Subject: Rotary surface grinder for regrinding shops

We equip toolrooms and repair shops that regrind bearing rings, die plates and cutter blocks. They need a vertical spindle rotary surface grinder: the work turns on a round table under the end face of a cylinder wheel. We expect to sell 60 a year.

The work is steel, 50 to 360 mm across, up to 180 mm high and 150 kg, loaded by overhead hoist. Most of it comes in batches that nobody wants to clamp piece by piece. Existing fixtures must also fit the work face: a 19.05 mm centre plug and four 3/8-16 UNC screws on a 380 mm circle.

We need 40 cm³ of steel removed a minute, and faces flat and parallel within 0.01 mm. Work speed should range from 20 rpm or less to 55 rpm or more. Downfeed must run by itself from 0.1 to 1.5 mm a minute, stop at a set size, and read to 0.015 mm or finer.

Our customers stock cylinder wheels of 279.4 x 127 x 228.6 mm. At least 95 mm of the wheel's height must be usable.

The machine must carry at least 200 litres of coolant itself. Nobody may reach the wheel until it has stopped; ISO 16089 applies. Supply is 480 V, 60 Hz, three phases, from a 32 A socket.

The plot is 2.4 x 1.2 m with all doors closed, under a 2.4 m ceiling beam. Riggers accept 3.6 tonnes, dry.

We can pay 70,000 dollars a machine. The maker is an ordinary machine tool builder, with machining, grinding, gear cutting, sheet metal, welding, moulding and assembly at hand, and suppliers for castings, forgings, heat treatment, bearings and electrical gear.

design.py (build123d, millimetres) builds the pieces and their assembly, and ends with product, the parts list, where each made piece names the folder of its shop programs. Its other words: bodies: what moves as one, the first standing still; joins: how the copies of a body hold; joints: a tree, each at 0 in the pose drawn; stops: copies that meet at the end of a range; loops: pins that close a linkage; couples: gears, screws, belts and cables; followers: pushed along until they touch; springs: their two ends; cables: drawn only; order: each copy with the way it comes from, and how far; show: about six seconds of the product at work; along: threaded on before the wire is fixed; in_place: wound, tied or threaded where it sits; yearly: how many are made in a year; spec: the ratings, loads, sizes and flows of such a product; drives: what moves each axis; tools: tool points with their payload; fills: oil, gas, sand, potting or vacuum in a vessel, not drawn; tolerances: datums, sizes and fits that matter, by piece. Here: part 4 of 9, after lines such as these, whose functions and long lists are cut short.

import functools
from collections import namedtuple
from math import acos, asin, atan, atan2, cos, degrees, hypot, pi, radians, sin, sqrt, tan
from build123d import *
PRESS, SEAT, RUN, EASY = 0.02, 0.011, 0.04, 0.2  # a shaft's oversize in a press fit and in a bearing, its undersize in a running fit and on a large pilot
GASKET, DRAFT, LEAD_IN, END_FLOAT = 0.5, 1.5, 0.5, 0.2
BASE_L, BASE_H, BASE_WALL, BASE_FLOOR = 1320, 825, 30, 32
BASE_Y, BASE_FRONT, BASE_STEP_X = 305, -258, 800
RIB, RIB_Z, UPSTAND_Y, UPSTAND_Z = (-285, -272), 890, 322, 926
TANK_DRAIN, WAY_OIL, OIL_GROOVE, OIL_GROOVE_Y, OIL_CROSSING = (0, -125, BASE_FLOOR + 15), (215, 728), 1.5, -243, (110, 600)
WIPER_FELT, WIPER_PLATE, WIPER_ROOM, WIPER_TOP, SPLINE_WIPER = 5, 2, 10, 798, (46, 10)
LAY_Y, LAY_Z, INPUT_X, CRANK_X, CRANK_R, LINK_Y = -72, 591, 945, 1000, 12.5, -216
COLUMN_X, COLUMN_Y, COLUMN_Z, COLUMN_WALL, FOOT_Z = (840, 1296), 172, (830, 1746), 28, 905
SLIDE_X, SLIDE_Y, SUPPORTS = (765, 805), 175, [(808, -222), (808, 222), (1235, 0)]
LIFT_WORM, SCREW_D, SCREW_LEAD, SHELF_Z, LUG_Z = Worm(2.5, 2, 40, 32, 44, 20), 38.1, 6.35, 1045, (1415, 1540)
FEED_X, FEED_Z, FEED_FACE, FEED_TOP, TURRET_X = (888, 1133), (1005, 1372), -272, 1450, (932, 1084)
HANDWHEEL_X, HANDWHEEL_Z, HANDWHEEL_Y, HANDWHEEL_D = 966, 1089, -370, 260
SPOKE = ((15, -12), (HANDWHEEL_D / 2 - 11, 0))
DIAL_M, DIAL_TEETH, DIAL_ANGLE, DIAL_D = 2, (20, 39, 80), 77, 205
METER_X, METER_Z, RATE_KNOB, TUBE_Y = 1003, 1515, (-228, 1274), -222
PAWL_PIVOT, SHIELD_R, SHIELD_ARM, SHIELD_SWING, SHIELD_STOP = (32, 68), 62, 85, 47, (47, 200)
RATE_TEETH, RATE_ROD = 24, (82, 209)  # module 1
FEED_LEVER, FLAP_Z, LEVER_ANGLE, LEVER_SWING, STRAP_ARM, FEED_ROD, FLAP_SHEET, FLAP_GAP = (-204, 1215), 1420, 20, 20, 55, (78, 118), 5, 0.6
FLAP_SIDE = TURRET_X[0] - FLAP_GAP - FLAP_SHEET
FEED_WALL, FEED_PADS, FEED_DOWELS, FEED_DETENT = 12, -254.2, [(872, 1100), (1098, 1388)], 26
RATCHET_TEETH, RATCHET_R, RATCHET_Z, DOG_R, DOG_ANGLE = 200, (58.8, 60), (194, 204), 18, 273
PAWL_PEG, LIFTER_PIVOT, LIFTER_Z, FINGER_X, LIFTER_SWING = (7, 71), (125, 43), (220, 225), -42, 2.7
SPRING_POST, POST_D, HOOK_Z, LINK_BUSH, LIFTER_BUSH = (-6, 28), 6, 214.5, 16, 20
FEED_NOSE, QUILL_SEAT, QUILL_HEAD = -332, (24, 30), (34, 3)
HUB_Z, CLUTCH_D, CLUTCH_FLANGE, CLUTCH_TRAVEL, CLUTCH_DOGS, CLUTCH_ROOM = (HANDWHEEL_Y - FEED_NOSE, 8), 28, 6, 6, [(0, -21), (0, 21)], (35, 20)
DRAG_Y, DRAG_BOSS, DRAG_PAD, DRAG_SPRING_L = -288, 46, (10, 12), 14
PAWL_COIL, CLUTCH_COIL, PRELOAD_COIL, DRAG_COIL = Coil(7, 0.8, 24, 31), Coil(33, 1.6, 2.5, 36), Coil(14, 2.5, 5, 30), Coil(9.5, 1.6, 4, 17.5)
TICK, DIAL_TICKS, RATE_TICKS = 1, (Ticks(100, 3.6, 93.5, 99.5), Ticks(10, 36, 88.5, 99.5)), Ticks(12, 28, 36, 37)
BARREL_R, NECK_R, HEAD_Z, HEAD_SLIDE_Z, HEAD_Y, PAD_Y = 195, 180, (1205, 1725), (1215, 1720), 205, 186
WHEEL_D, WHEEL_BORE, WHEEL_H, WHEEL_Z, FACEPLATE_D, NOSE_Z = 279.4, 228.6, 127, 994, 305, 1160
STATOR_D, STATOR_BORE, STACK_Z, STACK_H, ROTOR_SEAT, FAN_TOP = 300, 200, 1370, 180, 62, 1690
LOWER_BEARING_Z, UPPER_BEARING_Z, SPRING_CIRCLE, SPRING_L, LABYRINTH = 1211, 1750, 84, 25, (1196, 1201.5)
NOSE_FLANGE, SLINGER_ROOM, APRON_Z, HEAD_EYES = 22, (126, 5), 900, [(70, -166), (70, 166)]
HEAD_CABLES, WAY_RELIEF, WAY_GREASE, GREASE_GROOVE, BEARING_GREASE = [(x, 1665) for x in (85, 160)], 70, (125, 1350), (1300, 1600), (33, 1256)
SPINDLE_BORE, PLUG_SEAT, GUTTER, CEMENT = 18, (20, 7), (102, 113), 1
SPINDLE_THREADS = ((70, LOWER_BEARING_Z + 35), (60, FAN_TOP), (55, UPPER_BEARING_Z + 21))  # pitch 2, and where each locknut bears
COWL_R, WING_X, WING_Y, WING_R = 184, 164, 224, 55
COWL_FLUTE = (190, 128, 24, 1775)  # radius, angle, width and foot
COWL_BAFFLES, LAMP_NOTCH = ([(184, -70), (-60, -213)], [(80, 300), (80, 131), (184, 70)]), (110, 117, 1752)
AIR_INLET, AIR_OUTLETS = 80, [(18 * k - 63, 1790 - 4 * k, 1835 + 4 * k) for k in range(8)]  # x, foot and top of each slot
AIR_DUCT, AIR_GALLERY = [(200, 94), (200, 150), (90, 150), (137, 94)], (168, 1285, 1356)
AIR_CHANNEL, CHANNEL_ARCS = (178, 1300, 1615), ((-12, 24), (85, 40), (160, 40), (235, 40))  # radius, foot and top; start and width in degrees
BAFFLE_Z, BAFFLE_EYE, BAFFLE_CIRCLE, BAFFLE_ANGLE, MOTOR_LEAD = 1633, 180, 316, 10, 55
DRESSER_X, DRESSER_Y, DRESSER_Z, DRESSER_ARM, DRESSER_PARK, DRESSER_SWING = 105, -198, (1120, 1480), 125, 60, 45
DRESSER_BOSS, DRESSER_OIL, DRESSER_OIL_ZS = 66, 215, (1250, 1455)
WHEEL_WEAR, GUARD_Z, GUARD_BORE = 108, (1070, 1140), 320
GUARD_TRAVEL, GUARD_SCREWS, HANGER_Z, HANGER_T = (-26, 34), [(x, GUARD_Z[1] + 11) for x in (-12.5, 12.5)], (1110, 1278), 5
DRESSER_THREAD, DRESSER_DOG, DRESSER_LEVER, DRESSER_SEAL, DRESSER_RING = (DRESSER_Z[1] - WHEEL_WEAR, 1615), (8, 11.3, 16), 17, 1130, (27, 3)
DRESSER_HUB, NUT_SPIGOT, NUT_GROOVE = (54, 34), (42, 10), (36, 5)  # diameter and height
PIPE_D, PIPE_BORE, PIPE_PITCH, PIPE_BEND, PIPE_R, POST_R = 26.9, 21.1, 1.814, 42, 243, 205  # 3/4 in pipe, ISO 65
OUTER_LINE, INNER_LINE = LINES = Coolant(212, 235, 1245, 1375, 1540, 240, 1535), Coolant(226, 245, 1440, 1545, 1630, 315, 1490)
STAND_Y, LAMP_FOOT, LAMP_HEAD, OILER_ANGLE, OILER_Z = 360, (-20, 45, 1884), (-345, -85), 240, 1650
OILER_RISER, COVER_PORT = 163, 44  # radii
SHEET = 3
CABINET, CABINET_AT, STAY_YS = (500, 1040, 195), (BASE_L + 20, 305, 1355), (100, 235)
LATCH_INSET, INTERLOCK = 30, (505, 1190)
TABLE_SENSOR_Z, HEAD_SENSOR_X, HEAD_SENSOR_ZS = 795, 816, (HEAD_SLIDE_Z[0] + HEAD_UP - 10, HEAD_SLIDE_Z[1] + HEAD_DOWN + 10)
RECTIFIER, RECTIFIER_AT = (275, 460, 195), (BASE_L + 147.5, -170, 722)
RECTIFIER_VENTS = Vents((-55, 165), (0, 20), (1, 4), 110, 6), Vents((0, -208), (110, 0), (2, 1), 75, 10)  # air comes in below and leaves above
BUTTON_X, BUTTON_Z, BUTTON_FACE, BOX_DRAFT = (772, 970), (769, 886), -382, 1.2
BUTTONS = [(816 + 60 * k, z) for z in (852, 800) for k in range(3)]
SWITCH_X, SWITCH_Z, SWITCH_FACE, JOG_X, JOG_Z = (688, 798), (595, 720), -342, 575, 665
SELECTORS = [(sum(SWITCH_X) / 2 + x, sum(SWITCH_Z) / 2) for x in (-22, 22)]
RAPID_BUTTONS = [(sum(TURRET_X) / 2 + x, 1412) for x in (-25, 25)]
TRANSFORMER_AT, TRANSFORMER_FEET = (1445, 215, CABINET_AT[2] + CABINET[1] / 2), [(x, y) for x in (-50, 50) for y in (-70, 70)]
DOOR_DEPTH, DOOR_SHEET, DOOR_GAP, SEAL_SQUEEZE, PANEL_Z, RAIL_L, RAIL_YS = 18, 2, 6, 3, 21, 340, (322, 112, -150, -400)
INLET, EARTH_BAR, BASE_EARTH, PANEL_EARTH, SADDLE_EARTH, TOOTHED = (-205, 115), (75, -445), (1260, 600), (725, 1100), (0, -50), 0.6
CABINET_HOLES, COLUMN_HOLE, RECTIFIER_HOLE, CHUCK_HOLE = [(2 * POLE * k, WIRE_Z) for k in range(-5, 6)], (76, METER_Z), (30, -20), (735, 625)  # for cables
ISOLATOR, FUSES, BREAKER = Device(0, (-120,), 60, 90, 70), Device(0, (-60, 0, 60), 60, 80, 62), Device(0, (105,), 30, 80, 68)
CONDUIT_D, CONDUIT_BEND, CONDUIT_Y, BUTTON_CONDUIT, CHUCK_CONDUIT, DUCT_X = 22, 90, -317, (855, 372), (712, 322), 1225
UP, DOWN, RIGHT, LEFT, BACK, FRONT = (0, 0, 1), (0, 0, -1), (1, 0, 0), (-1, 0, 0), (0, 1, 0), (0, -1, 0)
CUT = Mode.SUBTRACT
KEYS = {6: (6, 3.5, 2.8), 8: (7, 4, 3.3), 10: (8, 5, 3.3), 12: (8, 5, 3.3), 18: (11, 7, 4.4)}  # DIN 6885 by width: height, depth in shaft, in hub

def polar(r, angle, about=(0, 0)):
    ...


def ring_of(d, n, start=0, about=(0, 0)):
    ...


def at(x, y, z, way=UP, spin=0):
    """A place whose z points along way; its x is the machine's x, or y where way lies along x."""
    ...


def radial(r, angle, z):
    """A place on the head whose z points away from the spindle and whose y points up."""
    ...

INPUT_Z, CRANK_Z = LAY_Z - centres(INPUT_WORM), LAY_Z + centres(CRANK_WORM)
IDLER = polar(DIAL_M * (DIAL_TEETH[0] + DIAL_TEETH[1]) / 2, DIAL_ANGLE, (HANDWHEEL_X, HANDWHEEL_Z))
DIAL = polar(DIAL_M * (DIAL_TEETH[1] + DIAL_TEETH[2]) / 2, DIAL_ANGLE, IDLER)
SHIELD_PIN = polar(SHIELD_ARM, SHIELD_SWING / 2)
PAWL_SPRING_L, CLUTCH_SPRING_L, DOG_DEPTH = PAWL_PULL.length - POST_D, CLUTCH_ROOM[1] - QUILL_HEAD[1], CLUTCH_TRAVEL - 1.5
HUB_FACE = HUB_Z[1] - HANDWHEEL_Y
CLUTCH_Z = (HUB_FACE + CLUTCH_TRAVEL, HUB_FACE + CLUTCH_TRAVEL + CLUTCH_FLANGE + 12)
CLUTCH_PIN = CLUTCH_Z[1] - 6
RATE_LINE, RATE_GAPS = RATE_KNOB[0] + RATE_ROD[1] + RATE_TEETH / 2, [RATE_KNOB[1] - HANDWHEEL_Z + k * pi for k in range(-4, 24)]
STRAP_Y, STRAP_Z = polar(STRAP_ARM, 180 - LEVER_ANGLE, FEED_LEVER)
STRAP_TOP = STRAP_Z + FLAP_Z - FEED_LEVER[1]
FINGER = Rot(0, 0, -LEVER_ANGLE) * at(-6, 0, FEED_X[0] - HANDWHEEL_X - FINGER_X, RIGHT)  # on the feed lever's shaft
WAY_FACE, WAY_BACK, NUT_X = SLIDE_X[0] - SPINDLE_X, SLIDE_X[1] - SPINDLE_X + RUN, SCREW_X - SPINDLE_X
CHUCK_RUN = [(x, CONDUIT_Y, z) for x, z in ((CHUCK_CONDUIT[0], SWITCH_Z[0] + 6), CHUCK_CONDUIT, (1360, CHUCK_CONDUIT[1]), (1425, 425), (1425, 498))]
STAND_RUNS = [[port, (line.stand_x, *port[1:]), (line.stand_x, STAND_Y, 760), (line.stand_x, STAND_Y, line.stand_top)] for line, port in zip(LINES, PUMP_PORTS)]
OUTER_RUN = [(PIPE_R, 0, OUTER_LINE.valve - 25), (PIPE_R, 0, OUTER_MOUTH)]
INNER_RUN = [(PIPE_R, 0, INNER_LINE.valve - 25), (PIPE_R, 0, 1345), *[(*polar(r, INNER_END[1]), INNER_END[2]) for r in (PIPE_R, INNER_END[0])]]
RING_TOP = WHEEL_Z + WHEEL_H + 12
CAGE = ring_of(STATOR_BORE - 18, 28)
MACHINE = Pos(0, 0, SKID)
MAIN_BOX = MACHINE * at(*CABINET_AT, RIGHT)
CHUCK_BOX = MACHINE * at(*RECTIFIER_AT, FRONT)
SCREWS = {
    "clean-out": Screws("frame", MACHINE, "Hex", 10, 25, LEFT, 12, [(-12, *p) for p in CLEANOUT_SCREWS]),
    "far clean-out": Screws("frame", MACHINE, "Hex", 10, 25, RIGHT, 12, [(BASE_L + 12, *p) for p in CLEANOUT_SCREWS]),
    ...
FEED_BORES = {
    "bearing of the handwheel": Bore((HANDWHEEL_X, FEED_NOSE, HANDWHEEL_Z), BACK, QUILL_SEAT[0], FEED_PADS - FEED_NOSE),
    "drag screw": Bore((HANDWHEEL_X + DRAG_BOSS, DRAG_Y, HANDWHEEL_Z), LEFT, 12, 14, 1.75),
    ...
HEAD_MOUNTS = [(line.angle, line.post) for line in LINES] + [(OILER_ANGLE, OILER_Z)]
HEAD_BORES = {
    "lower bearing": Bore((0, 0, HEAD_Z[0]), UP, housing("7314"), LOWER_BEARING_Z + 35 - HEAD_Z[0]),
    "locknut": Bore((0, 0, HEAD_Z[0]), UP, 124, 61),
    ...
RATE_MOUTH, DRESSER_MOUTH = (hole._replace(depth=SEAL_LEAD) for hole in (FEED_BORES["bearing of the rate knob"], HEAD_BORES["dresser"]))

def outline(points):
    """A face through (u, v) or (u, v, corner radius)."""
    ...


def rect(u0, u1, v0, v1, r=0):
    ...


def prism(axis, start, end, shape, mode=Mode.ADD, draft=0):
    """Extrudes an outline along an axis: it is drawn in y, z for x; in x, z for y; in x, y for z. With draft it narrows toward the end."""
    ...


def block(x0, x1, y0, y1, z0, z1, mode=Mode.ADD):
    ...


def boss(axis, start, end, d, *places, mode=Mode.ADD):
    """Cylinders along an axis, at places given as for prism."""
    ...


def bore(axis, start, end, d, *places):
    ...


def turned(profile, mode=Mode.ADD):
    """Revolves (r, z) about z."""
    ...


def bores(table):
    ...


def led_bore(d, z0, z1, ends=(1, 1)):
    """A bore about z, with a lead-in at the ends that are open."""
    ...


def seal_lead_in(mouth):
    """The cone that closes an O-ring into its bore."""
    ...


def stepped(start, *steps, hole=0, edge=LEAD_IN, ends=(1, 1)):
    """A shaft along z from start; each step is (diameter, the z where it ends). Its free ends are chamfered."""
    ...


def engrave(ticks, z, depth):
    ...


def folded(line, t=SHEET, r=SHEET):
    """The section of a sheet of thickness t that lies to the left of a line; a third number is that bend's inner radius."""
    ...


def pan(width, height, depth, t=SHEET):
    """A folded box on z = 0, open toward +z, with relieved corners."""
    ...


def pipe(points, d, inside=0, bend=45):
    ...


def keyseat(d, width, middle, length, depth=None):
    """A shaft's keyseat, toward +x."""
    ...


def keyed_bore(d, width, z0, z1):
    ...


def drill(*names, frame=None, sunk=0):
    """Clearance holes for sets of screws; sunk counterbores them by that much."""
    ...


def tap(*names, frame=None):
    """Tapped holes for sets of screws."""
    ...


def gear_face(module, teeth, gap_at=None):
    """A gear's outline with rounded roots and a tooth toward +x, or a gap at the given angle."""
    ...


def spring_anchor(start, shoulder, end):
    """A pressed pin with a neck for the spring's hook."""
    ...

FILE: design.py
def make_pawl_peg():
    return spring_anchor(RATCHET_Z[0], RATCHET_Z[1], LIFTER_Z[1])  # it stands over the lifter


def make_spring_post():
    return spring_anchor(RATCHET_Z[1] + 0.4, RATCHET_Z[1] + 5.2, HOOK_Z + 4)


def coil_spring(coil, length):
    with BuildPart() as spring:
        turned(rect(coil.outer / 2 - coil.wire, coil.outer / 2, 0, length))
    return spring.part


def make_pawl_spring():
    return coil_spring(PAWL_COIL, PAWL_SPRING_L)  # it pulls with 5 N


def make_pawl_lifter():
    """Raised by the feed lever's finger, or at size by the dial's dog, its arc holds the pawl out over the whole stroke."""
    (x, y), finger = LIFTER_PIVOT, FEED_LEVER[1] - HANDWHEEL_Z + 3
    dog_x, dog_y = DIAL[0] - HANDWHEEL_X, DIAL[1] - HANDWHEEL_Z + DOG_R - 1
    back, front = FINGER_X - 10, FINGER_X + 20
    with BuildPart() as lifter:
        with BuildSketch(Plane.XY.offset(LIFTER_Z[0])):
            with Locations(Vector(x, y) - Vector(x, y).rotate(Axis.Z, LIFTER_SWING)):
                Circle(hypot(*PAWL_PEG) - 3.2)
            add(outline(rect(back, x, y, finger)), mode=Mode.INTERSECT)
            add(outline([(back, y - 7, 8), (x + 12, y - 11, 10), (x + 12, y + 11, 10), (front - 10, y + 7), (front - 10, finger - 45, 20), (front, finger - 25, 20), (front, dog_y, 6),
                         (dog_x + 20, dog_y, 2), (dog_x + 20, dog_y + 12, 4), (back, dog_y + 16, 12), (back, finger), (FINGER_X + 5, finger, 1), (FINGER_X + 5, finger - 14, 3), (back, finger - 14)]))
        extrude(amount=LIFTER_Z[1] - LIFTER_Z[0])
        bore("z", *LIFTER_Z, 12, LIFTER_PIVOT)
    return lifter.part


def stop_slot(r, start, swing, width):
    """The curved slot in which a fixed pin ends a swing."""
    with BuildSketch() as slot:
        SlotArc(Edge.make_three_point_arc(*[polar(r, start + k * swing / 2) for k in range(3)]), width)
    return slot.sketch


def shield_slot():
    return stop_slot(*SHIELD_STOP, SHIELD_SWING, 8.1)


def make_rate_shield():
    rim = 56
    with BuildPart() as shield:
        with BuildSketch(Plane.XY.offset(188)) as plate:
            Circle(SHIELD_R)
            add(outline([(0, 0), polar(90, 60), polar(90, 100), polar(SHIELD_R + 1, 111.5), polar(rim - 1, 119.5)]), mode=Mode.INTERSECT)
            Circle(rim)
            SlotCenterPoint(polar(SHIELD_ARM / 2, SHIELD_SWING / 2), SHIELD_PIN, 18)
            fillet([v for v in plate.vertices() if abs(hypot(v.X, v.Y) - rim) < 0.01 and v.Y > 1], 4.5)
        extrude(amount=5.8)
        boss("z", 178.2, 188, 46)
        prism("z", 188, 194, shield_slot(), CUT)
        bore("z", 178, 194, 32)
        bore("z", 188, 194, 8 - PRESS, SHIELD_PIN)
    return shield.part


def make_rate_rod():
    slot, top = SHIELD_PIN[1], RATE_GAPS[-1]
    wide, narrow = (pi / 4 + 0.04 + h * tan(radians(20)) for h in (1, -1.25))
    with BuildPart() as rod:
        stepped(slot - 9, (20 - RUN, top))
        block(-10, 10, -10, RATE_LINE - 1, RATE_GAPS[0] - 3, top, CUT)
        with BuildSketch(Plane.YZ):
            with Locations([(RATE_LINE, z) for z in RATE_GAPS]):
                Polygon((-1, -wide), (1.25, -narrow), (1.25, narrow), (-1, wide), align=None)
        extrude(amount=10, both=True, mode=CUT)
        block(-10, 10, 4, 10, slot - 4.05, slot + 4.05, CUT)  # takes the shield's pin
    return rod.part


def make_feed_link():
    length = hypot(CRANK_R, HANDWHEEL_Z - CRANK_Z)
    with BuildPart() as link:
        with BuildSketch():
            with Locations((length / 2, 0)):
                SlotCenterToCenter(length, 20)
        extrude(amount=8)
        bore("z", 0, 8, 14, (0, 0), (length, 0))
    return link.part

def make_link_tube():
    with BuildPart() as tube:
        boss("z", BASE_H - 5, FEED_Z[0], 70)
        bore("z", BASE_H - 5, FEED_Z[0], 64)
    return tube.part


@functools.cache
def feed_box_casting():
    (x0, x1), (z0, z1), back, wall, hub = FEED_X, FEED_Z, -COLUMN_Y, FEED_WALL, (HANDWHEEL_X, HANDWHEEL_Z)
    rod, (pivot_x, pivot_y, pivot_z) = (HANDWHEEL_X + RATE_ROD[0], -RATE_ROD[1]), FEED_BORES["lifter"].at
    with BuildPart() as box:
        prism("y", FEED_FACE, back, rect(x0, x1, z0, z1, 22))
        fillet(box.faces().sort_by(Axis.Y)[0].edges(), 10)
        prism("y", back - 14, back, rect(859, x1 + 3, 978, 1404, 16))
        prism("y", FEED_FACE + 4, back, rect(*TURRET_X, z1 - 20, FEED_TOP, 8))
        with Locations(at(hub[0], FEED_FACE, hub[1], FRONT)):
            Cone(38, 32, 45, align=(Align.CENTER, Align.CENTER, Align.MIN))
        boss("y", FEED_NOSE, FEED_FACE, 52, hub)
        boss("x", hub[0], hub[0] + DRAG_BOSS, 22, (DRAG_Y, hub[1]))
        prism("y", FEED_FACE + wall, back, rect(x0 + wall, x1 - wall, z0 + wall, z1 - wall, 10), CUT)
        prism("y", FEED_FACE + 10, back, rect(TURRET_X[0] + 14, TURRET_X[1] - 14, z1 - 20, FEED_TOP - 8, 5), CUT)
        boss("y", FEED_FACE + 1, FEED_PADS, 40, hub, IDLER, DIAL)
        boss("x", x1 - 62, x1 - 1, 26, RATE_KNOB)
        boss("x", x0 + 1, x0 + FEED_BORES["bearing of the lever"].depth, 26, FEED_LEVER)
        boss("y", FEED_FACE + 1, pivot_y, 22, (pivot_x, pivot_z))
        prism("z", hub[1] + 105, hub[1] + 155, [(rod[0] - 16, rod[1] - 16, 14), (x1 - 1, rod[1] - 16), (x1 - 1, rod[1] + 16), (rod[0] - 16, rod[1] + 16, 14)])
        block(CRANK_X - 24, CRANK_X + 24, LINK_Y - 14, back, 978, z0 + wall, CUT)  # the link comes up here
        block(CRANK_X - 37, CRANK_X + 37, back - 14, back, 978, z0, CUT)
    return box.part


def make_feed_box():
    with BuildPart() as box:
        add(feed_box_casting())
        bores(FEED_BORES)
        seal_lead_in(RATE_MOUTH)
        drill("feed box")
    return box.part


def make_dial_pinion():
    with BuildPart() as pinion:
        prism("z", 242, 254, gear_face(DIAL_M, DIAL_TEETH[0], DIAL_ANGLE - 180))
        boss("z", 228, 242, 32)
        keyed_bore(18, 6, 228, 254)
    return pinion.part


def make_dial_idler():
    with BuildPart() as idler:
        prism("z", 0, 12, gear_face(DIAL_M, DIAL_TEETH[1], DIAL_ANGLE))
        led_bore(16, 0, 12)
    return idler.part


def make_idler_stud():
    with BuildPart() as stud:
        stepped(-4, (24, -0.1), (16 - RUN, 12.2), (12 + 2 * PRESS, 24))
    return stud.part


def make_dial_gear():
    with BuildPart() as gear:
        prism("z", 0, 12, gear_face(DIAL_M, DIAL_TEETH[2], DIAL_ANGLE + 180 / DIAL_TEETH[2]))
        led_bore(16, 0, 12)
    return gear.part


def make_dial_shaft():
    with BuildPart() as shaft:  # dog and dial turn with it; the knob clamps the gear between its head and the sleeve, at any setting
        stepped(-14, (46, 0), (16 - RUN, 43), (9.4, 46), (12, 60))
        block(7 - RUN, 8, -8, 8, 33, 43, CUT)
        bore("z", -14, 0, 5, polar(DOG_R, DOG_ANGLE))
    return shaft.part


def make_dial_sleeve():
    with BuildPart() as sleeve:
        stepped(12, (24 - RUN, 30.2), (34, 34), hole=16)
    return sleeve.part


def dial_hole():
    with BuildSketch() as hole:
        Circle(8)
        add(outline(rect(7, 9, -8, 8)), mode=CUT)
    return hole.sketch


def dial_section():
    r = DIAL_D / 2
    return [(0, 0), (20, 0), (20, -3), (r, -3), (r, 6), (r - 2, 8), (r - 16, 8), (r - 18, 10), (0, 10)]


def make_dial():
    with BuildPart() as dial:
        turned(dial_section())
        prism("z", 0, 10, dial_hole(), CUT)
        for ticks in DIAL_TICKS:  # 100 divisions of 0.0127 mm
            engrave(ticks, 8, -0.3)
    return dial.part


def make_dial_knob():
    with BuildPart() as knob:
        turned([(6, 0), (24, 0), (24, 6), (21, 8), (17, 8), (17, 13), (20, 13), (23, 15), (23, 26, 4), (0, 26), (0, 21), (6, 21)])
    return knob.part


@functools.cache
def handwheel_casting():
    with BuildPart() as wheel:
        Torus(SPOKE[1][0], HANDWHEEL_D / 2 - SPOKE[1][0])
        turned([(0, HUB_Z[0]), (25, HUB_Z[0]), (26, HUB_Z[1], 3), (0, HUB_Z[1])])
        for angle in (32, 122, 212, 302):
            root, tip = (Vector(*polar(r, angle), z) for r, z in SPOKE)
            for point, width in ((root, 12), (tip, 8.5)):
                with BuildSketch(Plane(point, x_dir=(*polar(1, angle + 90), 0), z_dir=tip - root)):
                    Ellipse(width, 6.5)
            loft()
        fillet([edge for edge in wheel.edges().filter_by(GeomType.BSPLINE) if hypot(edge.center().X, edge.center().Y) < 27], 3)
    return wheel.part


def dog_slots():
    """Four slots in the front of the handwheel's hub."""
    return [Rot(0, 0, 90 * k) * outline(rect(13, 30, -3.1, 3.1, 3)) for k in range(4)]


def make_handwheel():
    front, (room, depth) = HUB_Z[1], CLUTCH_ROOM
    with BuildPart() as wheel:  # it touches nothing that turns during rapid travel, and drives only while it is pulled onto the dogs
        add(handwheel_casting())
        led_bore(CLUTCH_D, *HUB_Z)
        bore("z", front - depth, front, room)
        for slot in dog_slots():
            prism("z", front - DOG_DEPTH, front, slot, CUT)
    return wheel.part


def make_handwheel_quill():
    (seat, depth), (head, thickness) = QUILL_SEAT, QUILL_HEAD
    with BuildPart() as quill:  # soaked in oil, and fixed in the feed box: the worm's shaft runs in it, the handwheel on it
        stepped(-FEED_NOSE - depth, (seat + 2 * PRESS, -FEED_NOSE), (CLUTCH_D - RUN, HUB_FACE - thickness), (head, HUB_FACE), hole=18)
    return quill.part


def make_clutch_sleeve():
    start, end = CLUTCH_Z
    with BuildPart() as sleeve:  # its smooth skirt covers the dogs
        stepped(HUB_FACE - 1, (60, start + CLUTCH_FLANGE), (CLUTCH_D, end), hole=18)
        bore("z", HUB_FACE - 1, start, 54)
        bore("z", start, start + CLUTCH_FLANGE, 6, *CLUTCH_DOGS)
        bore("y", -CLUTCH_D / 2, CLUTCH_D / 2, 5, (0, CLUTCH_PIN))
    return sleeve.part


def make_clutch_spring():
    return coil_spring(CLUTCH_COIL, CLUTCH_SPRING_L)  # the hand pulls against 22 N


def make_drag_pad():
    with BuildPart() as pad:  # holds the worm with 0.4 N m while the pawl slides back over the ratchet with 0.2
        stepped(0, DRAG_PAD)
    return pad.part


def make_drag_spring():
    return coil_spring(DRAG_COIL, DRAG_SPRING_L)  # 118 N


def make_rate_knob():
    with BuildPart() as knob:
        turned([(0, 0.1), (36, 0.1), (36, 22), (30, 30), (13, 30), (13, 49), (20, 49), (24, 52), (24, 66, 5), (0, 66)])
        led_bore(16, 0.1, 23, (1, 0))
        engrave(RATE_TICKS, 0.1, 3)  # a division for about two teeth of the ratchet
        bore("z", 0, 3, 4, *[polar(FEED_DETENT, k * RATE_TICKS.step / 2) for k in range(2 * RATE_TICKS.count)])  # a ball keeps the setting
    return knob.part


def make_rate_shaft():
    with BuildPart() as shaft:  # an O-ring keeps the spray out of its bearing
        stepped(-93, (12 - RUN, -62.1), (16 - RUN, -9.2), (12, -6), (16 - RUN, 0.1), (16 + 2 * PRESS, 22))
        bore("x", -8, 8, 4, (0, -69))
    return shaft.part


def make_rate_pinion():
    with BuildPart() as pinion:
        prism("z", -93, -75, gear_face(1, RATE_TEETH))
        boss("z", -75, -62.1, 20)
        led_bore(12, -93, -62.1)
        bore("x", -10, 10, 4, (0, -69))
    return pinion.part


def make_feed_lever():
    end = FEED_ROD[0]
    with BuildPart() as lever:  # down, the feed is in; a ball holds it in either place
        prism("z", 0.1, 10, [(-14, -14, 12), (20, -14, 12), (40, -7, 20), (end, -7), (end, 7), (40, 7, 20), (20, 14, 12), (-14, 14, 12)])
        bore("z", 0, 10, 12)
        bore("y", -14, 14, 5, (0, 5))
        bore("z", 0, 10, 6, (STRAP_ARM, 0))
        bore("x", end - 15, end, 6, (0, 5))
        bore("z", 0, 3, 4, *[polar(FEED_DETENT, side * LEVER_SWING / 2) for side in (-1, 1)])
    return lever.part


def make_feed_rod():
    start, end = FEED_ROD
    with BuildPart() as rod:  # pressed into the lever, M8 into the knob
        stepped(start - 12, (6 + PRESS, start), (8, end))
    return rod.part


def make_lever_shaft():
    with BuildPart() as shaft:
        stepped(FINGER.position.Z - 7, (12 - RUN, 10))
        bore("y", -6, 6, 5, (0, 5))
        with Locations(FINGER):
            Cylinder(3, 30, mode=CUT)
    return shaft.part


def make_interlock_strap():
    low, high = FEED_X[0] - 10.1, FLAP_SIDE - 0.1
    with BuildPart() as strap:
        prism("y", STRAP_Y - 8, STRAP_Y + 8, folded([(low, STRAP_Z - 9), (low, FEED_Z[1] + 14), (high, FEED_Z[1] + 14), (high, STRAP_TOP + 9)]))
        bore("x", low - 4, high + 1, 8, (STRAP_Y, STRAP_Z), (STRAP_Y, STRAP_TOP))
    return strap.part


def make_button_flap():
    x0, x1, y, top, t = TURRET_X[0] - FLAP_GAP, TURRET_X[1] + FLAP_GAP, FEED_LEVER[0], FEED_TOP, FLAP_SHEET
    front, back = y - 76, y - 40
    with BuildPart() as flap:  # covers the rapid buttons while the feed is in
        prism("y", front, back, folded([(x0, top - t - 1), (x0, top), (x1, top), (x1, top - t - 1)], t, t))
        prism("x", x0 + t, x1 - t, folded([(front - 16, RAPID_BUTTONS[0][1] - 14), (front - 7, top), (back, top)], t, t))
        for x in (x0 - t, x1):
            prism("x", x, x + t, [(front, top - t), (front, FLAP_Z - 2, 8), (y + 10, FLAP_Z - 12, 8), (y + 10, FLAP_Z + 10, 8), (back, top - t - 2), (back, top - t)])
        bore("x", x0 - t, x1 + t, 8, (y, FLAP_Z))
        bore("x", x0 - t, x0, 6, (STRAP_Y, STRAP_TOP))
    return flap.part


# ---------------------------------------------------------------- wheel head
@functools.cache
def head_casting():
    (z0, z1), (s0, s1), dresser, (gallery, floor, roof) = HEAD_Z, HEAD_SLIDE_Z, (DRESSER_X, DRESSER_Y), AIR_GALLERY
    with BuildPart() as badge:
        boss("x", -210, -120, 134, (32, 1628))
        boss("x", -210, -120, 88, (-22, 1628))
        boss("z", z0, z1, 2 * BARREL_R + 8, mode=Mode.INTERSECT)
    with BuildPart() as head:
        turned([(0, z0), (NECK_R, z0, 28), (NECK_R, 1272, 25), (BARREL_R, 1305, 25), (BARREL_R, 1700, 14), (COWL_R, 1712), (COWL_R, z1), (0, z1)])
        for z, across in ((1298, NECK_R + 2), (1325, 210), (1618, 210), (1638, NECK_R + 4)):  # air passages swell both sides
            with BuildSketch(Plane.XY.offset(z)):
                Ellipse(NECK_R, across)
        loft(ruled=True)
        add(badge.part)
        block(30, WAY_FACE - 5, -PAD_Y, PAD_Y, s0, z1)
        prism("z", s0, s1, [(WAY_FACE - 22, -HEAD_Y, 10), (WAY_BACK, -HEAD_Y), (WAY_BACK, -SLIDE_Y), (WAY_FACE, -SLIDE_Y),
                            (WAY_FACE, -WAY_RELIEF), (WAY_FACE - 5, -WAY_RELIEF), (WAY_FACE - 5, WAY_RELIEF), (WAY_FACE, WAY_RELIEF),
                            (WAY_FACE, SLIDE_Y + 6), (WAY_BACK, SLIDE_Y + 6), (WAY_BACK, HEAD_Y), (WAY_FACE - 22, HEAD_Y, 10)])
        prism("y", -PAD_Y, PAD_Y, rect(-45, 45, s0 + 3, 1310, 8))
        boss("z", *DRESSER_Z, DRESSER_BOSS, dresser)
        prism("z", LUG_Z[0], LUG_Z[0] + 65, [(WAY_FACE - 5, -54), (NUT_X + 54, -54, 50), (NUT_X + 54, 54, 50), (WAY_FACE - 5, 54)])  # lug of the lift nut
        prism("y", -20, 20, [(WAY_FACE - 5, LUG_Z[0] + 60), (NUT_X - 35, LUG_Z[0] + 60), (WAY_BACK + 10, LUG_Z[1]), (WAY_FACE - 5, LUG_Z[1])])
        with Locations([radial(POST_R, *mount) for mount in HEAD_MOUNTS]):
            Cylinder(21, 40, align=(Align.CENTER, Align.CENTER, Align.MAX))
        # Air comes down two ducts into a gallery under the stator, and rises through channels along its back; a collar keeps water from the lower bearing
        turned([(0, floor + 12), (50, floor + 12), (52, floor, 4), (gallery, floor, 12), (gallery, roof, 8), (143, roof), (143, z1), (0, z1)], CUT)
        for side in (-1, 1):
            prism("z", floor, z1, [(x, side * y, 8) for x, y in AIR_DUCT], CUT)
            prism("z", floor, roof, [(x, side * y) for x, y in ((110, 94), (150, 94), (110, 142), (70, 120))], CUT)
        for start, width in CHANNEL_ARCS:
            revolve(Rot(0, 0, start) * (Plane.XZ * outline(rect(125, *AIR_CHANNEL, 10))), Axis.Z, width, mode=CUT)
        prism("y", -240, -166, rect(42, 212, DRESSER_Z[1], 1606, 12), CUT)  # pocket of the dresser's lever
        bore("z", 1600, z1, 38, dresser)  # its shaft rises here
        with Locations((*polar(NECK_R + 12, 196), z0)):  # room for the key of the wheel ring's screws
            Sphere(53, mode=CUT)
    return head.part


HEAD_SCREWS = ("keepers", "head wiper", "lift nut", "lower cap", "fan baffle", "top cap", "cowl", "wheel guard", "wheel guard rear")


def grease_grooves():
    return [rect(WAY_FACE - OIL_GROOVE, WAY_FACE + 1, side * WAY_GREASE[0] - 3, side * WAY_GREASE[0] + 3) for side in (-1, 1)]


def make_head():
    with BuildPart() as head:
        add(head_casting())
        for groove in grease_grooves():
            prism("z", *GREASE_GROOVE, groove, CUT)
        bores(HEAD_BORES)
        seal_lead_in(DRESSER_MOUTH)
        tap("gib", *HEAD_SCREWS)
    return head.part


def make_head_wiper():
    with BuildPart() as felt:
        prism("z", HEAD_SLIDE_Z[0] - WIPER_FELT, HEAD_SLIDE_Z[0], rect(WAY_FACE - 21, WAY_FACE + 0.3, -SLIDE_Y, SLIDE_Y, 1))
        drill("head wiper")
    return felt.part


def make_way_apron():
    top, face = HEAD_SLIDE_Z[0] - WIPER_FELT, WAY_FACE - 26
    with BuildPart() as apron:  # holds the wiper, and keeps the spray off the column's ways below the head
        prism("y", -SLIDE_Y, SLIDE_Y, folded([(WAY_FACE - 1, top), (face, top), (face, APRON_Z)], WIPER_PLATE, WIPER_PLATE))
        drill("head wiper")
    return apron.part


def keeper(side):
    with BuildPart() as strip:
        block(WAY_BACK, WAY_BACK + 22, side * 140, side * HEAD_Y, *HEAD_SLIDE_Z)
        drill("keepers")
    return strip.part


def make_front_keeper():
    return keeper(-1)


def make_rear_keeper():
    return keeper(1)


def make_gib():
    with BuildPart() as gib:  # the tips of its three screws sit in pockets
        block(WAY_FACE + 0.5, WAY_BACK - 0.5, SLIDE_Y + RUN, SLIDE_Y + 6, *HEAD_SLIDE_Z)
        bore("y", SLIDE_Y + 3, SLIDE_Y + 6, 8.5, *[(x, z) for x, _, z in SCREWS["gib"].points])
    return gib.part


def cowl_body(inset):
    """A round cap that widens into two wings, under a crown that rises toward the column."""
    r, seat, (flute, angle, width, foot) = COWL_R - inset, HEAD_Z[1], COWL_FLUTE
    (root_x, root_y), root_r = polar(COWL_R - 12, 118), 30
    lean = degrees(atan2(WING_Y - root_y, WING_X - root_x) + acos((root_r - WING_R) / hypot(WING_X - root_x, WING_Y - root_y)))
    with BuildPart() as chin:
        prism("y", -300, 300, [(-135, seat - 1), (-135, seat + 48 + inset), (-75, seat + 48 + inset, 100), (135, seat + 2 + inset, 100), (300, seat + 2 + inset), (300, seat - 1)])
        bore("z", seat - 1, seat + 70, 2 * r)
        block(30 + inset, 300, inset - PAD_Y, PAD_Y - inset, seat - 1, seat + 70, CUT)
    with BuildPart() as body:
        with BuildSketch(Plane.XY.offset(seat)):
            with BuildLine() as half:
                wing = ThreePointArc(*[polar(WING_R - inset, a, (WING_X, WING_Y)) for a in (0, lean / 2, lean)])
                root = ThreePointArc(*[polar(root_r - inset, a, (root_x, root_y)) for a in (lean, 135, 165)])
                nose = ThreePointArc(polar(r, 134), polar(r, 160), (-r, 0))
                Line((WING_X + WING_R - inset, 0), wing @ 0)
                Line(wing @ 1, root @ 0)
                Spline(root @ 1, nose @ 0, tangents=[root % 1, nose % 0])
                mirror(half.edges(), Plane.XZ)
            make_face()
        extrude(amount=250)
        with BuildSketch(Plane.XZ):
            with BuildLine():
                crown = ThreePointArc((-200, 1812 - inset), (20, 1884 - inset), (240, 1916 - inset))
                Polyline(crown @ 1, (240, 2000), (-200, 2000), crown @ 0)
            make_face()
        extrude(amount=300, both=True, mode=CUT)
        fillet(body.faces().sort_by(Axis.Z)[-1].edges(), 24 - inset)
        add(chin.part, mode=CUT)
        bore("z", foot - inset, seat + 250, width + 2 * inset, polar(flute, angle), polar(flute, -angle))
    return body.part


@functools.cache
def cowl_casting():
    seat, wells = HEAD_Z[1], [p[:2] for p in SCREWS["cowl"].points]
    with BuildPart() as baffles:  # part the air that the ducts draw from the wings from what the fan blows out
        for line in COWL_BAFFLES:
            prism("z", seat + 1, seat + 200, folded(line, 6))
        add(cowl_body(4), mode=Mode.INTERSECT)
        bore("z", seat, seat + 16, 2 * COWL_R - 14)
        prism("y", 0, PAD_Y, rect(LAMP_NOTCH[0] - 12, LAMP_NOTCH[0] + 12, seat, LAMP_NOTCH[2] + 10, 10), CUT)  # for the lamp's lead
    with BuildPart() as cowl:
        add(cowl_body(0))
        add(cowl_body(8), mode=CUT)
        add(baffles.part)
        for x, y in wells:
            prism("z", seat, 1902, [(x + 20, y - 15), (x - 15, y - 15, 12), (x - 15, y + 15, 12), (x + 20, y + 15)])
        bore("z", seat + SCREWS["cowl"].grip, seat + 200, 16, *wells)
        boss("z", LAMP_FOOT[2] - 26, LAMP_FOOT[2], 40, LAMP_FOOT[:2])
        bore("z", seat, seat + 20, AIR_INLET, (WING_X, -WING_Y - 5), (WING_X, WING_Y + 5))  # air inlets under the wings
        for x, low, high in AIR_OUTLETS:  # in the rear wall, where the column never covers them
            prism("y", 150, 290, rect(x - 6, x + 6, low, high, 5), CUT)
    return cowl.part


def make_cowl():
    with BuildPart() as cowl:
        add(cowl_casting())
        bore("z", LAMP_FOOT[2] - 26, LAMP_FOOT[2] + 1, 12, LAMP_FOOT[:2])
        drill("cowl")
    return cowl.part


def make_spindle():
    lower, fan, upper = ([(seat, z - 1), (d - 3, z + 3), (d, z + 14)] for seat, (d, z) in zip((70 + SEAT, ROTOR_SEAT - PRESS / 2, 55 + SEAT), SPINDLE_THREADS))
    with BuildPart() as spindle:  # rotor and fan slide onto their key, and the locknut clamps them: no pressing force passes through a bearing
        stepped(NOSE_Z - 8, (60 - RUN / 2, NOSE_Z), (130, NOSE_Z + NOSE_FLANGE), (90 + 3 * PRESS, LOWER_BEARING_Z), *lower, (67, STACK_Z),
                *fan, (57.4, UPPER_BEARING_Z), *upper, edge=1)
        bore("z", NOSE_Z - 8, upper[-1][1], SPINDLE_BORE)
        led_bore(PLUG_SEAT[0], NOSE_Z - 8, NOSE_Z - 8 + PLUG_SEAT[1], (1, 0))  # a plug keeps the spray from rising to the upper bearing
        keyseat(ROTOR_SEAT, 18, STACK_Z + 130, 220)
        bore("z", NOSE_Z, NOSE_Z + NOSE_FLANGE, 10, *[p[:2] for p in SCREWS["faceplate"].points])
    return spindle.part


def stator_slots():
    with BuildSketch() as slots:
        with PolarLocations(STATOR_BORE / 2 + 16, 36):
            Rectangle(28, 10)
    return slots.sketch


def make_stator():
    with BuildPart() as stator:
        with BuildSketch():
            Circle((STATOR_D + 4 * PRESS) / 2)
            Circle(STATOR_BORE / 2, mode=CUT)
            add(stator_slots(), mode=CUT)
            with PolarLocations(STATOR_BORE / 2, 36):
                Rectangle(6, 3, mode=CUT)
        extrude(amount=STACK_H)
    return stator.part


def make_stator_winding():
    with BuildPart() as winding:  # six poles, three phases
        prism("z", -4, STACK_H + 4, stator_slots())
        for z in (-54, STACK_H + 4):
            turned(rect(STATOR_BORE / 2 + 1.5, STATOR_BORE / 2 + 37, z, z + 50))
    return winding.part


def make_rotor():
    with BuildPart() as rotor:
        boss("z", 0, STACK_H, STATOR_BORE - 1.2)
        bore("z", 0, STACK_H, 12.1, *CAGE)
        bore("z", 0, STACK_H, 20, *ring_of(118, 6, 30))
        bore("z", 0, STACK_H, ROTOR_SEAT)
        block(0, ROTOR_SEAT / 2 + KEYS[18][2], -9, 9, 0, STACK_H, CUT)
    return rotor.part


def make_rotor_bar():
    with BuildPart() as bar:
        boss("z", -12, STACK_H + 12, 12)
    return bar.part


def make_cage_ring():
    with BuildPart() as ring:
        boss("z", 0, 12, STATOR_BORE - 2)
        bore("z", 0, 12, 150)
        bore("z", 0, 12, 12.1, *CAGE)
    return ring.part


@functools.cache
def fan_casting():
    top = FAN_TOP - STACK_Z - STACK_H
    with BuildPart() as fan:
        turned([(0, 0), (41, 0), (44, top - 8, 10), (134.8, top - 8), (135, top), (0, top)])
        for k in range(10):
            prism("z", top - 8, top - 49, Rot(0, 0, 36 * k) * outline(rect(66, 131, -4, 4, 2)), draft=DRAFT)
        fillet([edge for wire in fan.faces().filter_by(Plane.XY).sort_by(Axis.Z)[-2].inner_wires() for edge in wire.edges()], 3)
    return fan.part


def make_fan():
    with BuildPart() as fan:
        add(fan_casting())
        keyed_bore(ROTOR_SEAT, 18, 0, FAN_TOP - STACK_Z - STACK_H)
    return fan.part


def make_fan_baffle():
    z, ear = (BAFFLE_Z, BAFFLE_Z + SHEET), BAFFLE_CIRCLE / 2
    with BuildPart() as baffle:  # leads the air to the fan's eye, and keeps it from circling back round the blades
        boss("z", *z, STATOR_D + 1)
        for k in range(3):
            prism("z", *z, Rot(0, 0, BAFFLE_ANGLE + 120 * k) * outline(rect(ear - 20, ear + 8, -8, 8, 6)))
        bore("z", *z, BAFFLE_EYE)
        prism("z", *z, Rot(0, 0, MOTOR_LEAD) * outline(rect(121, ear + 10, -11, 11, 10)), CUT)
        drill("fan baffle")
    return baffle.part


def make_lower_cap():
    z = HEAD_Z[0]
    with BuildPart() as cap:
        stepped(z - 16, (200, z), (150 - RUN, LOWER_BEARING_Z), hole=90.6, edge=1)
        bore("z", z + 2, LOWER_BEARING_Z, 128)
        bore("z", z - 16, z - 16 + SLINGER_ROOM[1], SLINGER_ROOM[0])
        for groove in LABYRINTH:
            bore("z", groove, groove + 3, 97)
        drill("lower cap")
    return cap.part


def make_slinger():
    rim = SLINGER_ROOM[0] / 2 - 0.5
    with BuildPart() as slinger:  # throws the slurry off; its collar runs in the lower cap as the first turn of the labyrinth
        turned([(0, 0), (78, 0), (78, 3), (rim, 5), (rim, 11), (rim - 5, 11), (rim - 5, 7), (0, 7)])
        led_bore(90, 0, 7, (1, 0))
    return slinger.part


def make_top_cap():
    z, seat = HEAD_Z[1], UPPER_BEARING_Z
    with BuildPart() as cap:  # the upper bearing slides in its bore
        turned([(29.5, z - 14), (68, z - 14), (68, z, 5), (140, z), (140, z - 6), (STATOR_D / 2 + 1 - RUN / 2, z - 6), (STATOR_D / 2 + 1 - RUN / 2, z), (174, z), (174, z + 14),
                (68, z + 14, 6), (68, seat + 40), (50.01, seat + 40), (50.01, seat - 8), (29.5, seat - 8)])
        bore("z", z - 1, z + 15, 50, *ring_of(212, 6))
        bore("z", seat - 5 - SPRING_L, seat, 15, *ring_of(SPRING_CIRCLE, 6))
        bore("z", z, z + 14, 10, polar(OILER_RISER, OILER_ANGLE))  # M10 x 1
        drill("top cap")
        tap("bearing cover")
    return cap.part


def make_preload_spring():
    return coil_spring(PRELOAD_COIL, SPRING_L)  # six lift 1,500 N against the spindle's 950 N


def make_preload_ring():
    with BuildPart() as ring:
        stepped(0, (99.8, 5), hole=70)
        bore("z", 4, 5, 86)
    return ring.part


def make_bearing_cover():
    with BuildPart() as cover:
        boss("z", UPPER_BEARING_Z + 40, UPPER_BEARING_Z + 46, 136)
        bore("z", UPPER_BEARING_Z + 40, UPPER_BEARING_Z + 46, 10, polar(COVER_PORT, OILER_ANGLE))  # M10 x 1
        drill("bearing cover")
    return cover.part


def make_faceplate():
    rim, top, (lip, wall) = FACEPLATE_D / 2, NOSE_Z + 4, GUTTER
    with BuildPart() as plate:  # the spin throws the coolant against the gutter's wall, under the lip; twelve holes there lead into the wheel
        turned([(30, RING_TOP), (100, RING_TOP), (100, RING_TOP - 4), (115 - RUN / 2, RING_TOP - 4), (115 - RUN / 2, RING_TOP), (rim, RING_TOP), (rim, RING_TOP + 17), (135, RING_TOP + 17),
                (135, top, 2), (lip, top), (lip, top - 6), (wall, top - 6), (wall, RING_TOP + 14), (72, RING_TOP + 14), (68, NOSE_Z), (30, NOSE_Z)])
        bore("z", RING_TOP - 4, RING_TOP + 14, 10, *ring_of(2 * wall - 12, 12))
        drill("faceplate", sunk=14)
        drill("wheel ring")
    return plate.part


def make_wheel_ring():
    with BuildPart() as ring:  # takes an 11 x 5 x 9 in cylinder wheel, with room for its cement
        stepped(RING_TOP - 28, (FACEPLATE_D, RING_TOP), hole=230, edge=1)
        bore("z", RING_TOP - 28, WHEEL_Z + WHEEL_H, WHEEL_D + 2 * CEMENT)
        tap("wheel ring")
    return ring.part


def make_wheel_guard():
    with BuildPart() as guard:
        boss("z", *GUARD_Z, GUARD_BORE + 2 * SHEET)
        bore("z", *GUARD_Z, GUARD_BORE)
    return guard.part


def make_guard_lug():
    low, high = GUARD_Z[1] - 20, GUARD_Z[1] + 23
    with BuildPart() as lug:
        block(-25, 25, -PAD_Y, -GUARD_BORE / 2, low, high)
        bore("z", low, high, GUARD_BORE + 2 * SHEET)
        bore("y", -PAD_Y, -GUARD_BORE / 2, 10, *GUARD_SCREWS)  # M10
    return lug.part


def make_guard_hanger():
    down, up = GUARD_TRAVEL
    with BuildPart() as hanger:
        prism("y", -PAD_Y - HANGER_T, -PAD_Y, rect(-26, 26, *HANGER_Z, 6))
        with BuildSketch(Plane.XZ.offset(PAD_Y)):  # the guard is set low for a new wheel, and raised in these slots as it wears
            with Locations([(x, z + (down + up) / 2) for x, z in GUARD_SCREWS]):
                SlotOverall(up - down + SCREWS["guard lug"].d, 11, rotation=90)
        extrude(amount=HANGER_T, mode=CUT)
        drill("wheel guard")
    return hanger.part


def make_dresser_shaft():
    low, top = DRESSER_THREAD
    with BuildPart() as shaft:  # M30 x 1.5: the nut draws it up as the wheel wears; the O-ring keeps the slurry out, and the arm parked
        stepped(WHEEL_Z - 36, (20 - RUN, WHEEL_Z - 10), (32 - RUN, DRESSER_SEAL - 2), (DRESSER_RING[0], DRESSER_SEAL + 2), (32 - RUN, low - 3), (27.7, low), (30, top), edge=1)
        bore("y", -10, 10, 5, (0, WHEEL_Z - 23))
        keyseat(30, DRESSER_DOG[0], DRESSER_Z[1] + DRESSER_LEVER - WHEEL_WEAR / 2, WHEEL_WEAR + DRESSER_DOG[0])  # the lever's dog swings it at any height
    return shaft.part


def make_dresser_arm():
    with BuildPart() as arm:
        prism("z", -13, 13, [(-18, -15, 12), (30, -15, 20), (45, -10, 20), (DRESSER_ARM - 5, -10), (DRESSER_ARM - 5, 10), (45, 10, 20), (30, 15, 20), (-18, 15, 12)])
        bore("z", -13, 13, 20)
        bore("y", -15, 15, 5, (0, 0))
        bore("x", DRESSER_ARM - 20, DRESSER_ARM, 6, (0, 5))
    return arm.part


def dresser_slot():
    return stop_slot(21.5, 180, -DRESSER_SWING, 5.1)


def make_dresser_hub():
    top = DRESSER_HUB[1]
    with BuildPart() as hub:
        stepped(0, DRESSER_HUB, hole=30.1, edge=1)
        led_bore(NUT_SPIGOT[0] + EASY, top - NUT_SPIGOT[1] - EASY, top, (0, 1))
        bore("x", 18, 28, 5, (0, top - NUT_GROOVE[1]))  # M5
        bore("x", -28, -10, 12, (0, DRESSER_LEVER))
        prism("z", 0, 7, dresser_slot(), CUT)
    return hub.part


def make_dresser_lever():
    d, tip, root = DRESSER_DOG
    with BuildPart() as lever:  # screwed home on its collar, so that its dog slides in the shaft's keyway
        stepped(tip, (d - RUN, root), (12, 24.5), (9.4, 27), (16, 32), (12, 110))
    return lever.part


def make_dresser_nut():
    (spigot, depth), (root, middle) = NUT_SPIGOT, NUT_GROOVE
    with BuildPart() as nut:  # knurled; a screw in its groove keeps it on the hub, and a turn lifts the cutter by 1.5
        stepped(-depth, (spigot, -middle - 2.6), (root, 2.6 - middle), (spigot, 0), (48, 44), (40, 50), edge=1)
        bore("z", -depth, 50, 30)
    return nut.part


# ---------------------------------------------------------------- coolant
def pipe_post_blank():
    with BuildPart() as post:
        stepped(-22, (16, -4), (13, 0), (40, PIPE_R - POST_R + 28), edge=1.5)
    return post.part


def make_pipe_post():
    reach = PIPE_R - POST_R
    with BuildPart() as post:
        add(pipe_post_blank())
        bore("y", -20, 20, PIPE_D + 0.3, (0, reach + 0.15))
        bore("z", reach, reach + 28, 10)
    return post.part


def straight_pipe(length):
    with BuildPart() as tube:
        turned(rect(PIPE_BORE / 2, PIPE_D / 2, 0, length))
    return tube.part


def make_outer_nipple():
    return straight_pipe(OUTER_LINE.top - OUTER_LINE.valve - 25)


def make_inner_nipple():
    return straight_pipe(INNER_LINE.top - INNER_LINE.valve - 25)


def bent_pipe(run):
    with BuildPart() as tube:
        pipe(run, PIPE_D, PIPE_BORE, PIPE_BEND)
    return tube.part


def make_outer_nozzle():
    return bent_pipe(OUTER_RUN)  # it is slid up in its post as the wheel wears


def make_inner_nozzle():
    return bent_pipe(INNER_RUN)


def make_outer_standpipe():
    return bent_pipe(STAND_RUNS[0])


def make_inner_standpipe():
    return bent_pipe(STAND_RUNS[1])


def pipe_clamp(y0, y1):
    shift = EASY if y0 < STAND_Y else -EASY
    with BuildPart() as clamp:  # its seats are wider than the pipes, and bear at their crowns
        block(OUTER_LINE.stand_x - 24, INNER_LINE.stand_x + 24, y0, y1, 822, 878)
        bore("z", 822, 878, PIPE_D + 2 * EASY, *[(line.stand_x, STAND_Y + shift) for line in LINES])
        drill("standpipes", sunk=10)
    return clamp.part

def make_pipe_saddle():
    return pipe_clamp(UPSTAND_Y, STAND_Y - 1)


def make_pipe_strap():
    return pipe_clamp(STAND_Y + 1, STAND_Y + 21)


# ---------------------------------------------------------------- electrics
def make_cabinet_stay():
    with BuildPart() as stay:
        block(BASE_L, CABINET_AT[0], -30, 30, 525, 1435)
        drill("stays", frame=MACHINE * Pos(0, STAY_YS[0], 0))
        tap("cabinet", frame=MACHINE * Pos(0, STAY_YS[0], 0))
    return stay.part


def make_sensor_bracket():
    with BuildPart() as bracket:  # its sensor sees an end of the rear keeper
        prism("z", -15, 15, folded([(HEAD_SENSOR_X - 16, HEAD_Y + 20), (850, HEAD_Y + 20), (850, COLUMN_Y), (912, COLUMN_Y)], 5, 5))
        bore("y", HEAD_Y, HEAD_Y + 30, 12, (HEAD_SENSOR_X, 0))  # M12 x 1
        drill("sensor brackets", frame=MACHINE * Pos(0, 0, HEAD_SENSOR_ZS[0]))
    return bracket.part


def earth_stud(width, height):
    return width / 2 - 35, 30 - height / 2


def door_shell(width, height):
    x, y = earth_stud(width, height)
    pan(width, height, DOOR_DEPTH - DOOR_GAP, DOOR_SHEET)
    bore("z", 0, DOOR_SHEET, 22.5, (LATCH_INSET - width / 2, 0))
    bore("z", 0, DOOR_SHEET, 5, (x, -y))


def cabinet_shell(width, height, depth):
    pan(width, height, depth)
    bore("z", 0, SHEET, 5, earth_stud(width, height))


def make_latch_keeper():
    with BuildPart() as keeper:  # welded inside the wall; the latch's cam turns behind it
        prism("z", -25.9, SHEET - 25.9, [(SHEET - LATCH_INSET, -12), (-15, -12, 5), (-15, 12, 5), (SHEET - LATCH_INSET, 12)])
    return keeper.part


def make_cabinet():
    with BuildPart() as cabinet:
        cabinet_shell(*CABINET)
        drill("cabinet", "transformer", frame=MAIN_BOX)
        bore("y", -CABINET[1] / 2, 0, 20.5, *CABINET_HOLES)
        bore("y", -CABINET[1] / 2, 0, 50, INLET)
        drill("inlet")
        bore("y", 0, CABINET[1] / 2, 16, (TRANSFORMER_AT[1] - CABINET_AT[1], TRANSFORMER_AT[0] - CABINET_AT[0]))
        bore("z", 0, SHEET, 20.5, (COLUMN_HOLE[0] - CABINET_AT[1], COLUMN_HOLE[1] - CABINET_AT[2]))
    return cabinet.part


def make_mounting_plate():
    with BuildPart() as plate:
        prism("z", PANEL_Z - SHEET, PANEL_Z, rect(-220, 220, -460, 460, 5))
        drill("panel")
        tap("rails", "earth bar")
    return plate.part


def make_cabinet_door():
    with BuildPart() as door:
        door_shell(*CABINET[:2])
        bore("z", 0, DOOR_SHEET, 22.5, (*ISOLATOR.xs, -RAIL_YS[0]))
    return door.part


def make_rectifier_cabinet():
    with BuildPart() as cabinet:
        cabinet_shell(*RECTIFIER)
        drill("rectifier cabinet", frame=CHUCK_BOX)
        drill("short rail")
        bore("z", 0, SHEET, 20.5, RECTIFIER_HOLE)
        bore("y", -RECTIFIER[1] / 2, 0, CONDUIT_D + 0.5, (CHUCK_RUN[-1][0] - RECTIFIER_AT[0], RECTIFIER_AT[1] - CONDUIT_Y))
    return cabinet.part


def make_rectifier_door():
    with BuildPart() as door:
        door_shell(*RECTIFIER[:2])
        with BuildSketch():
            for vents in RECTIFIER_VENTS:
                with Locations(vents.at), GridLocations(*vents.step, *vents.count):
                    SlotOverall(vents.length, vents.width)
        extrude(amount=DOOR_SHEET, mode=CUT)
    return door.part


@functools.cache
def button_box_casting():
    (x0, x1), (z0, z1) = BUTTON_X, BUTTON_Z
    with BuildPart() as box:
        prism("y", BUTTON_FACE, -BASE_Y, rect(x0, x1, z0, z1, 10), draft=-BOX_DRAFT)
        prism("y", BUTTON_FACE, -BASE_Y - 6, rect(x0 + 16, x1 - 16, z0 + 5, z1 - 10, 6), CUT, BOX_DRAFT)
        fillet(box.faces().filter_by(Plane.XZ).sort_by(Axis.Y)[1].edges(), 2.5)
    return box.part


def make_button_box():
    x0, (z0, z1) = BUTTON_X[0], BUTTON_Z
    with BuildPart() as box:
        add(button_box_casting())
        bore("z", z0 - 2, z0 + 14, CONDUIT_D + 0.5, (BUTTON_CONDUIT[0], CONDUIT_Y))
        bore("y", -BASE_Y - 8, -BASE_Y, 12, (x0 + 26, z1 - 20))
        drill("button box")
        tap("button plate")
    return box.part


def make_button_plate():
    with BuildPart() as plate:
        prism("x", *BUTTON_X, folded([(BUTTON_FACE, BUTTON_Z[0]), (BUTTON_FACE, BUTTON_Z[1] + 5), (BUTTON_FACE - 24, BUTTON_Z[1] + 1)]))  # with a drip hood
        prism("y", BUTTON_FACE - 30, BUTTON_FACE, rect(*BUTTON_X, BUTTON_Z[0], BUTTON_Z[1] + 20, 10), Mode.INTERSECT)
        bore("y", BUTTON_FACE - SHEET, BUTTON_FACE, 22.5, *BUTTONS)  # IEC 60947-5-1, 22 mm
        drill("button plate")
    return plate.part


@functools.cache
def switch_box_casting():
    (x0, x1), (z0, z1) = SWITCH_X, SWITCH_Z
    with BuildPart() as box:
        prism("y", SWITCH_FACE, BASE_FRONT, rect(x0, x1, z0, z1, 8), draft=-BOX_DRAFT)
        prism("y", BASE_FRONT - 8, BASE_FRONT, rect(630, x0 + 20, z0, z1, 8), draft=-BOX_DRAFT)
        fillet(box.edges().sort_by_distance((x0, BASE_FRONT - 8, (z0 + z1) / 2))[0], 2.5)
        prism("y", SWITCH_FACE, BASE_FRONT - 14, rect(x0 + 13, x1 - 13, z0 + 6, z1 - 7, 6), CUT, BOX_DRAFT)
        fillet(box.faces().filter_by(Plane.XZ).sort_by(Axis.Y)[1].edges(), 2.5)
    return box.part


def make_switch_box():
    x1, (z0, z1) = SWITCH_X[1], SWITCH_Z
    with BuildPart() as box:
        add(switch_box_casting())
        block(x1 - 9, x1 + 2, BASE_FRONT - 10, BASE_FRONT, z0 - 2, z1 + 2, CUT)  # clears the base's fillet
        bore("z", z0 - 2, z0 + 14, CONDUIT_D + 0.5, (CHUCK_CONDUIT[0], CONDUIT_Y))
        bore("z", z0 - 2, z0 + 14, 8, (CHUCK_HOLE[0], BASE_FRONT - 30))
        bore("y", SWITCH_FACE, BASE_FRONT, 12, CHUCK_HOLE)
        drill("switch box")
        tap("switch plate")
    return box.part


def make_switch_plate():
    with BuildPart() as plate:
        prism("y", SWITCH_FACE - SHEET, SWITCH_FACE, rect(*SWITCH_X, *SWITCH_Z, 8))
        bore("y", SWITCH_FACE - SHEET, SWITCH_FACE, 22.5, *SELECTORS)
        drill("switch plate")
    return plate.part
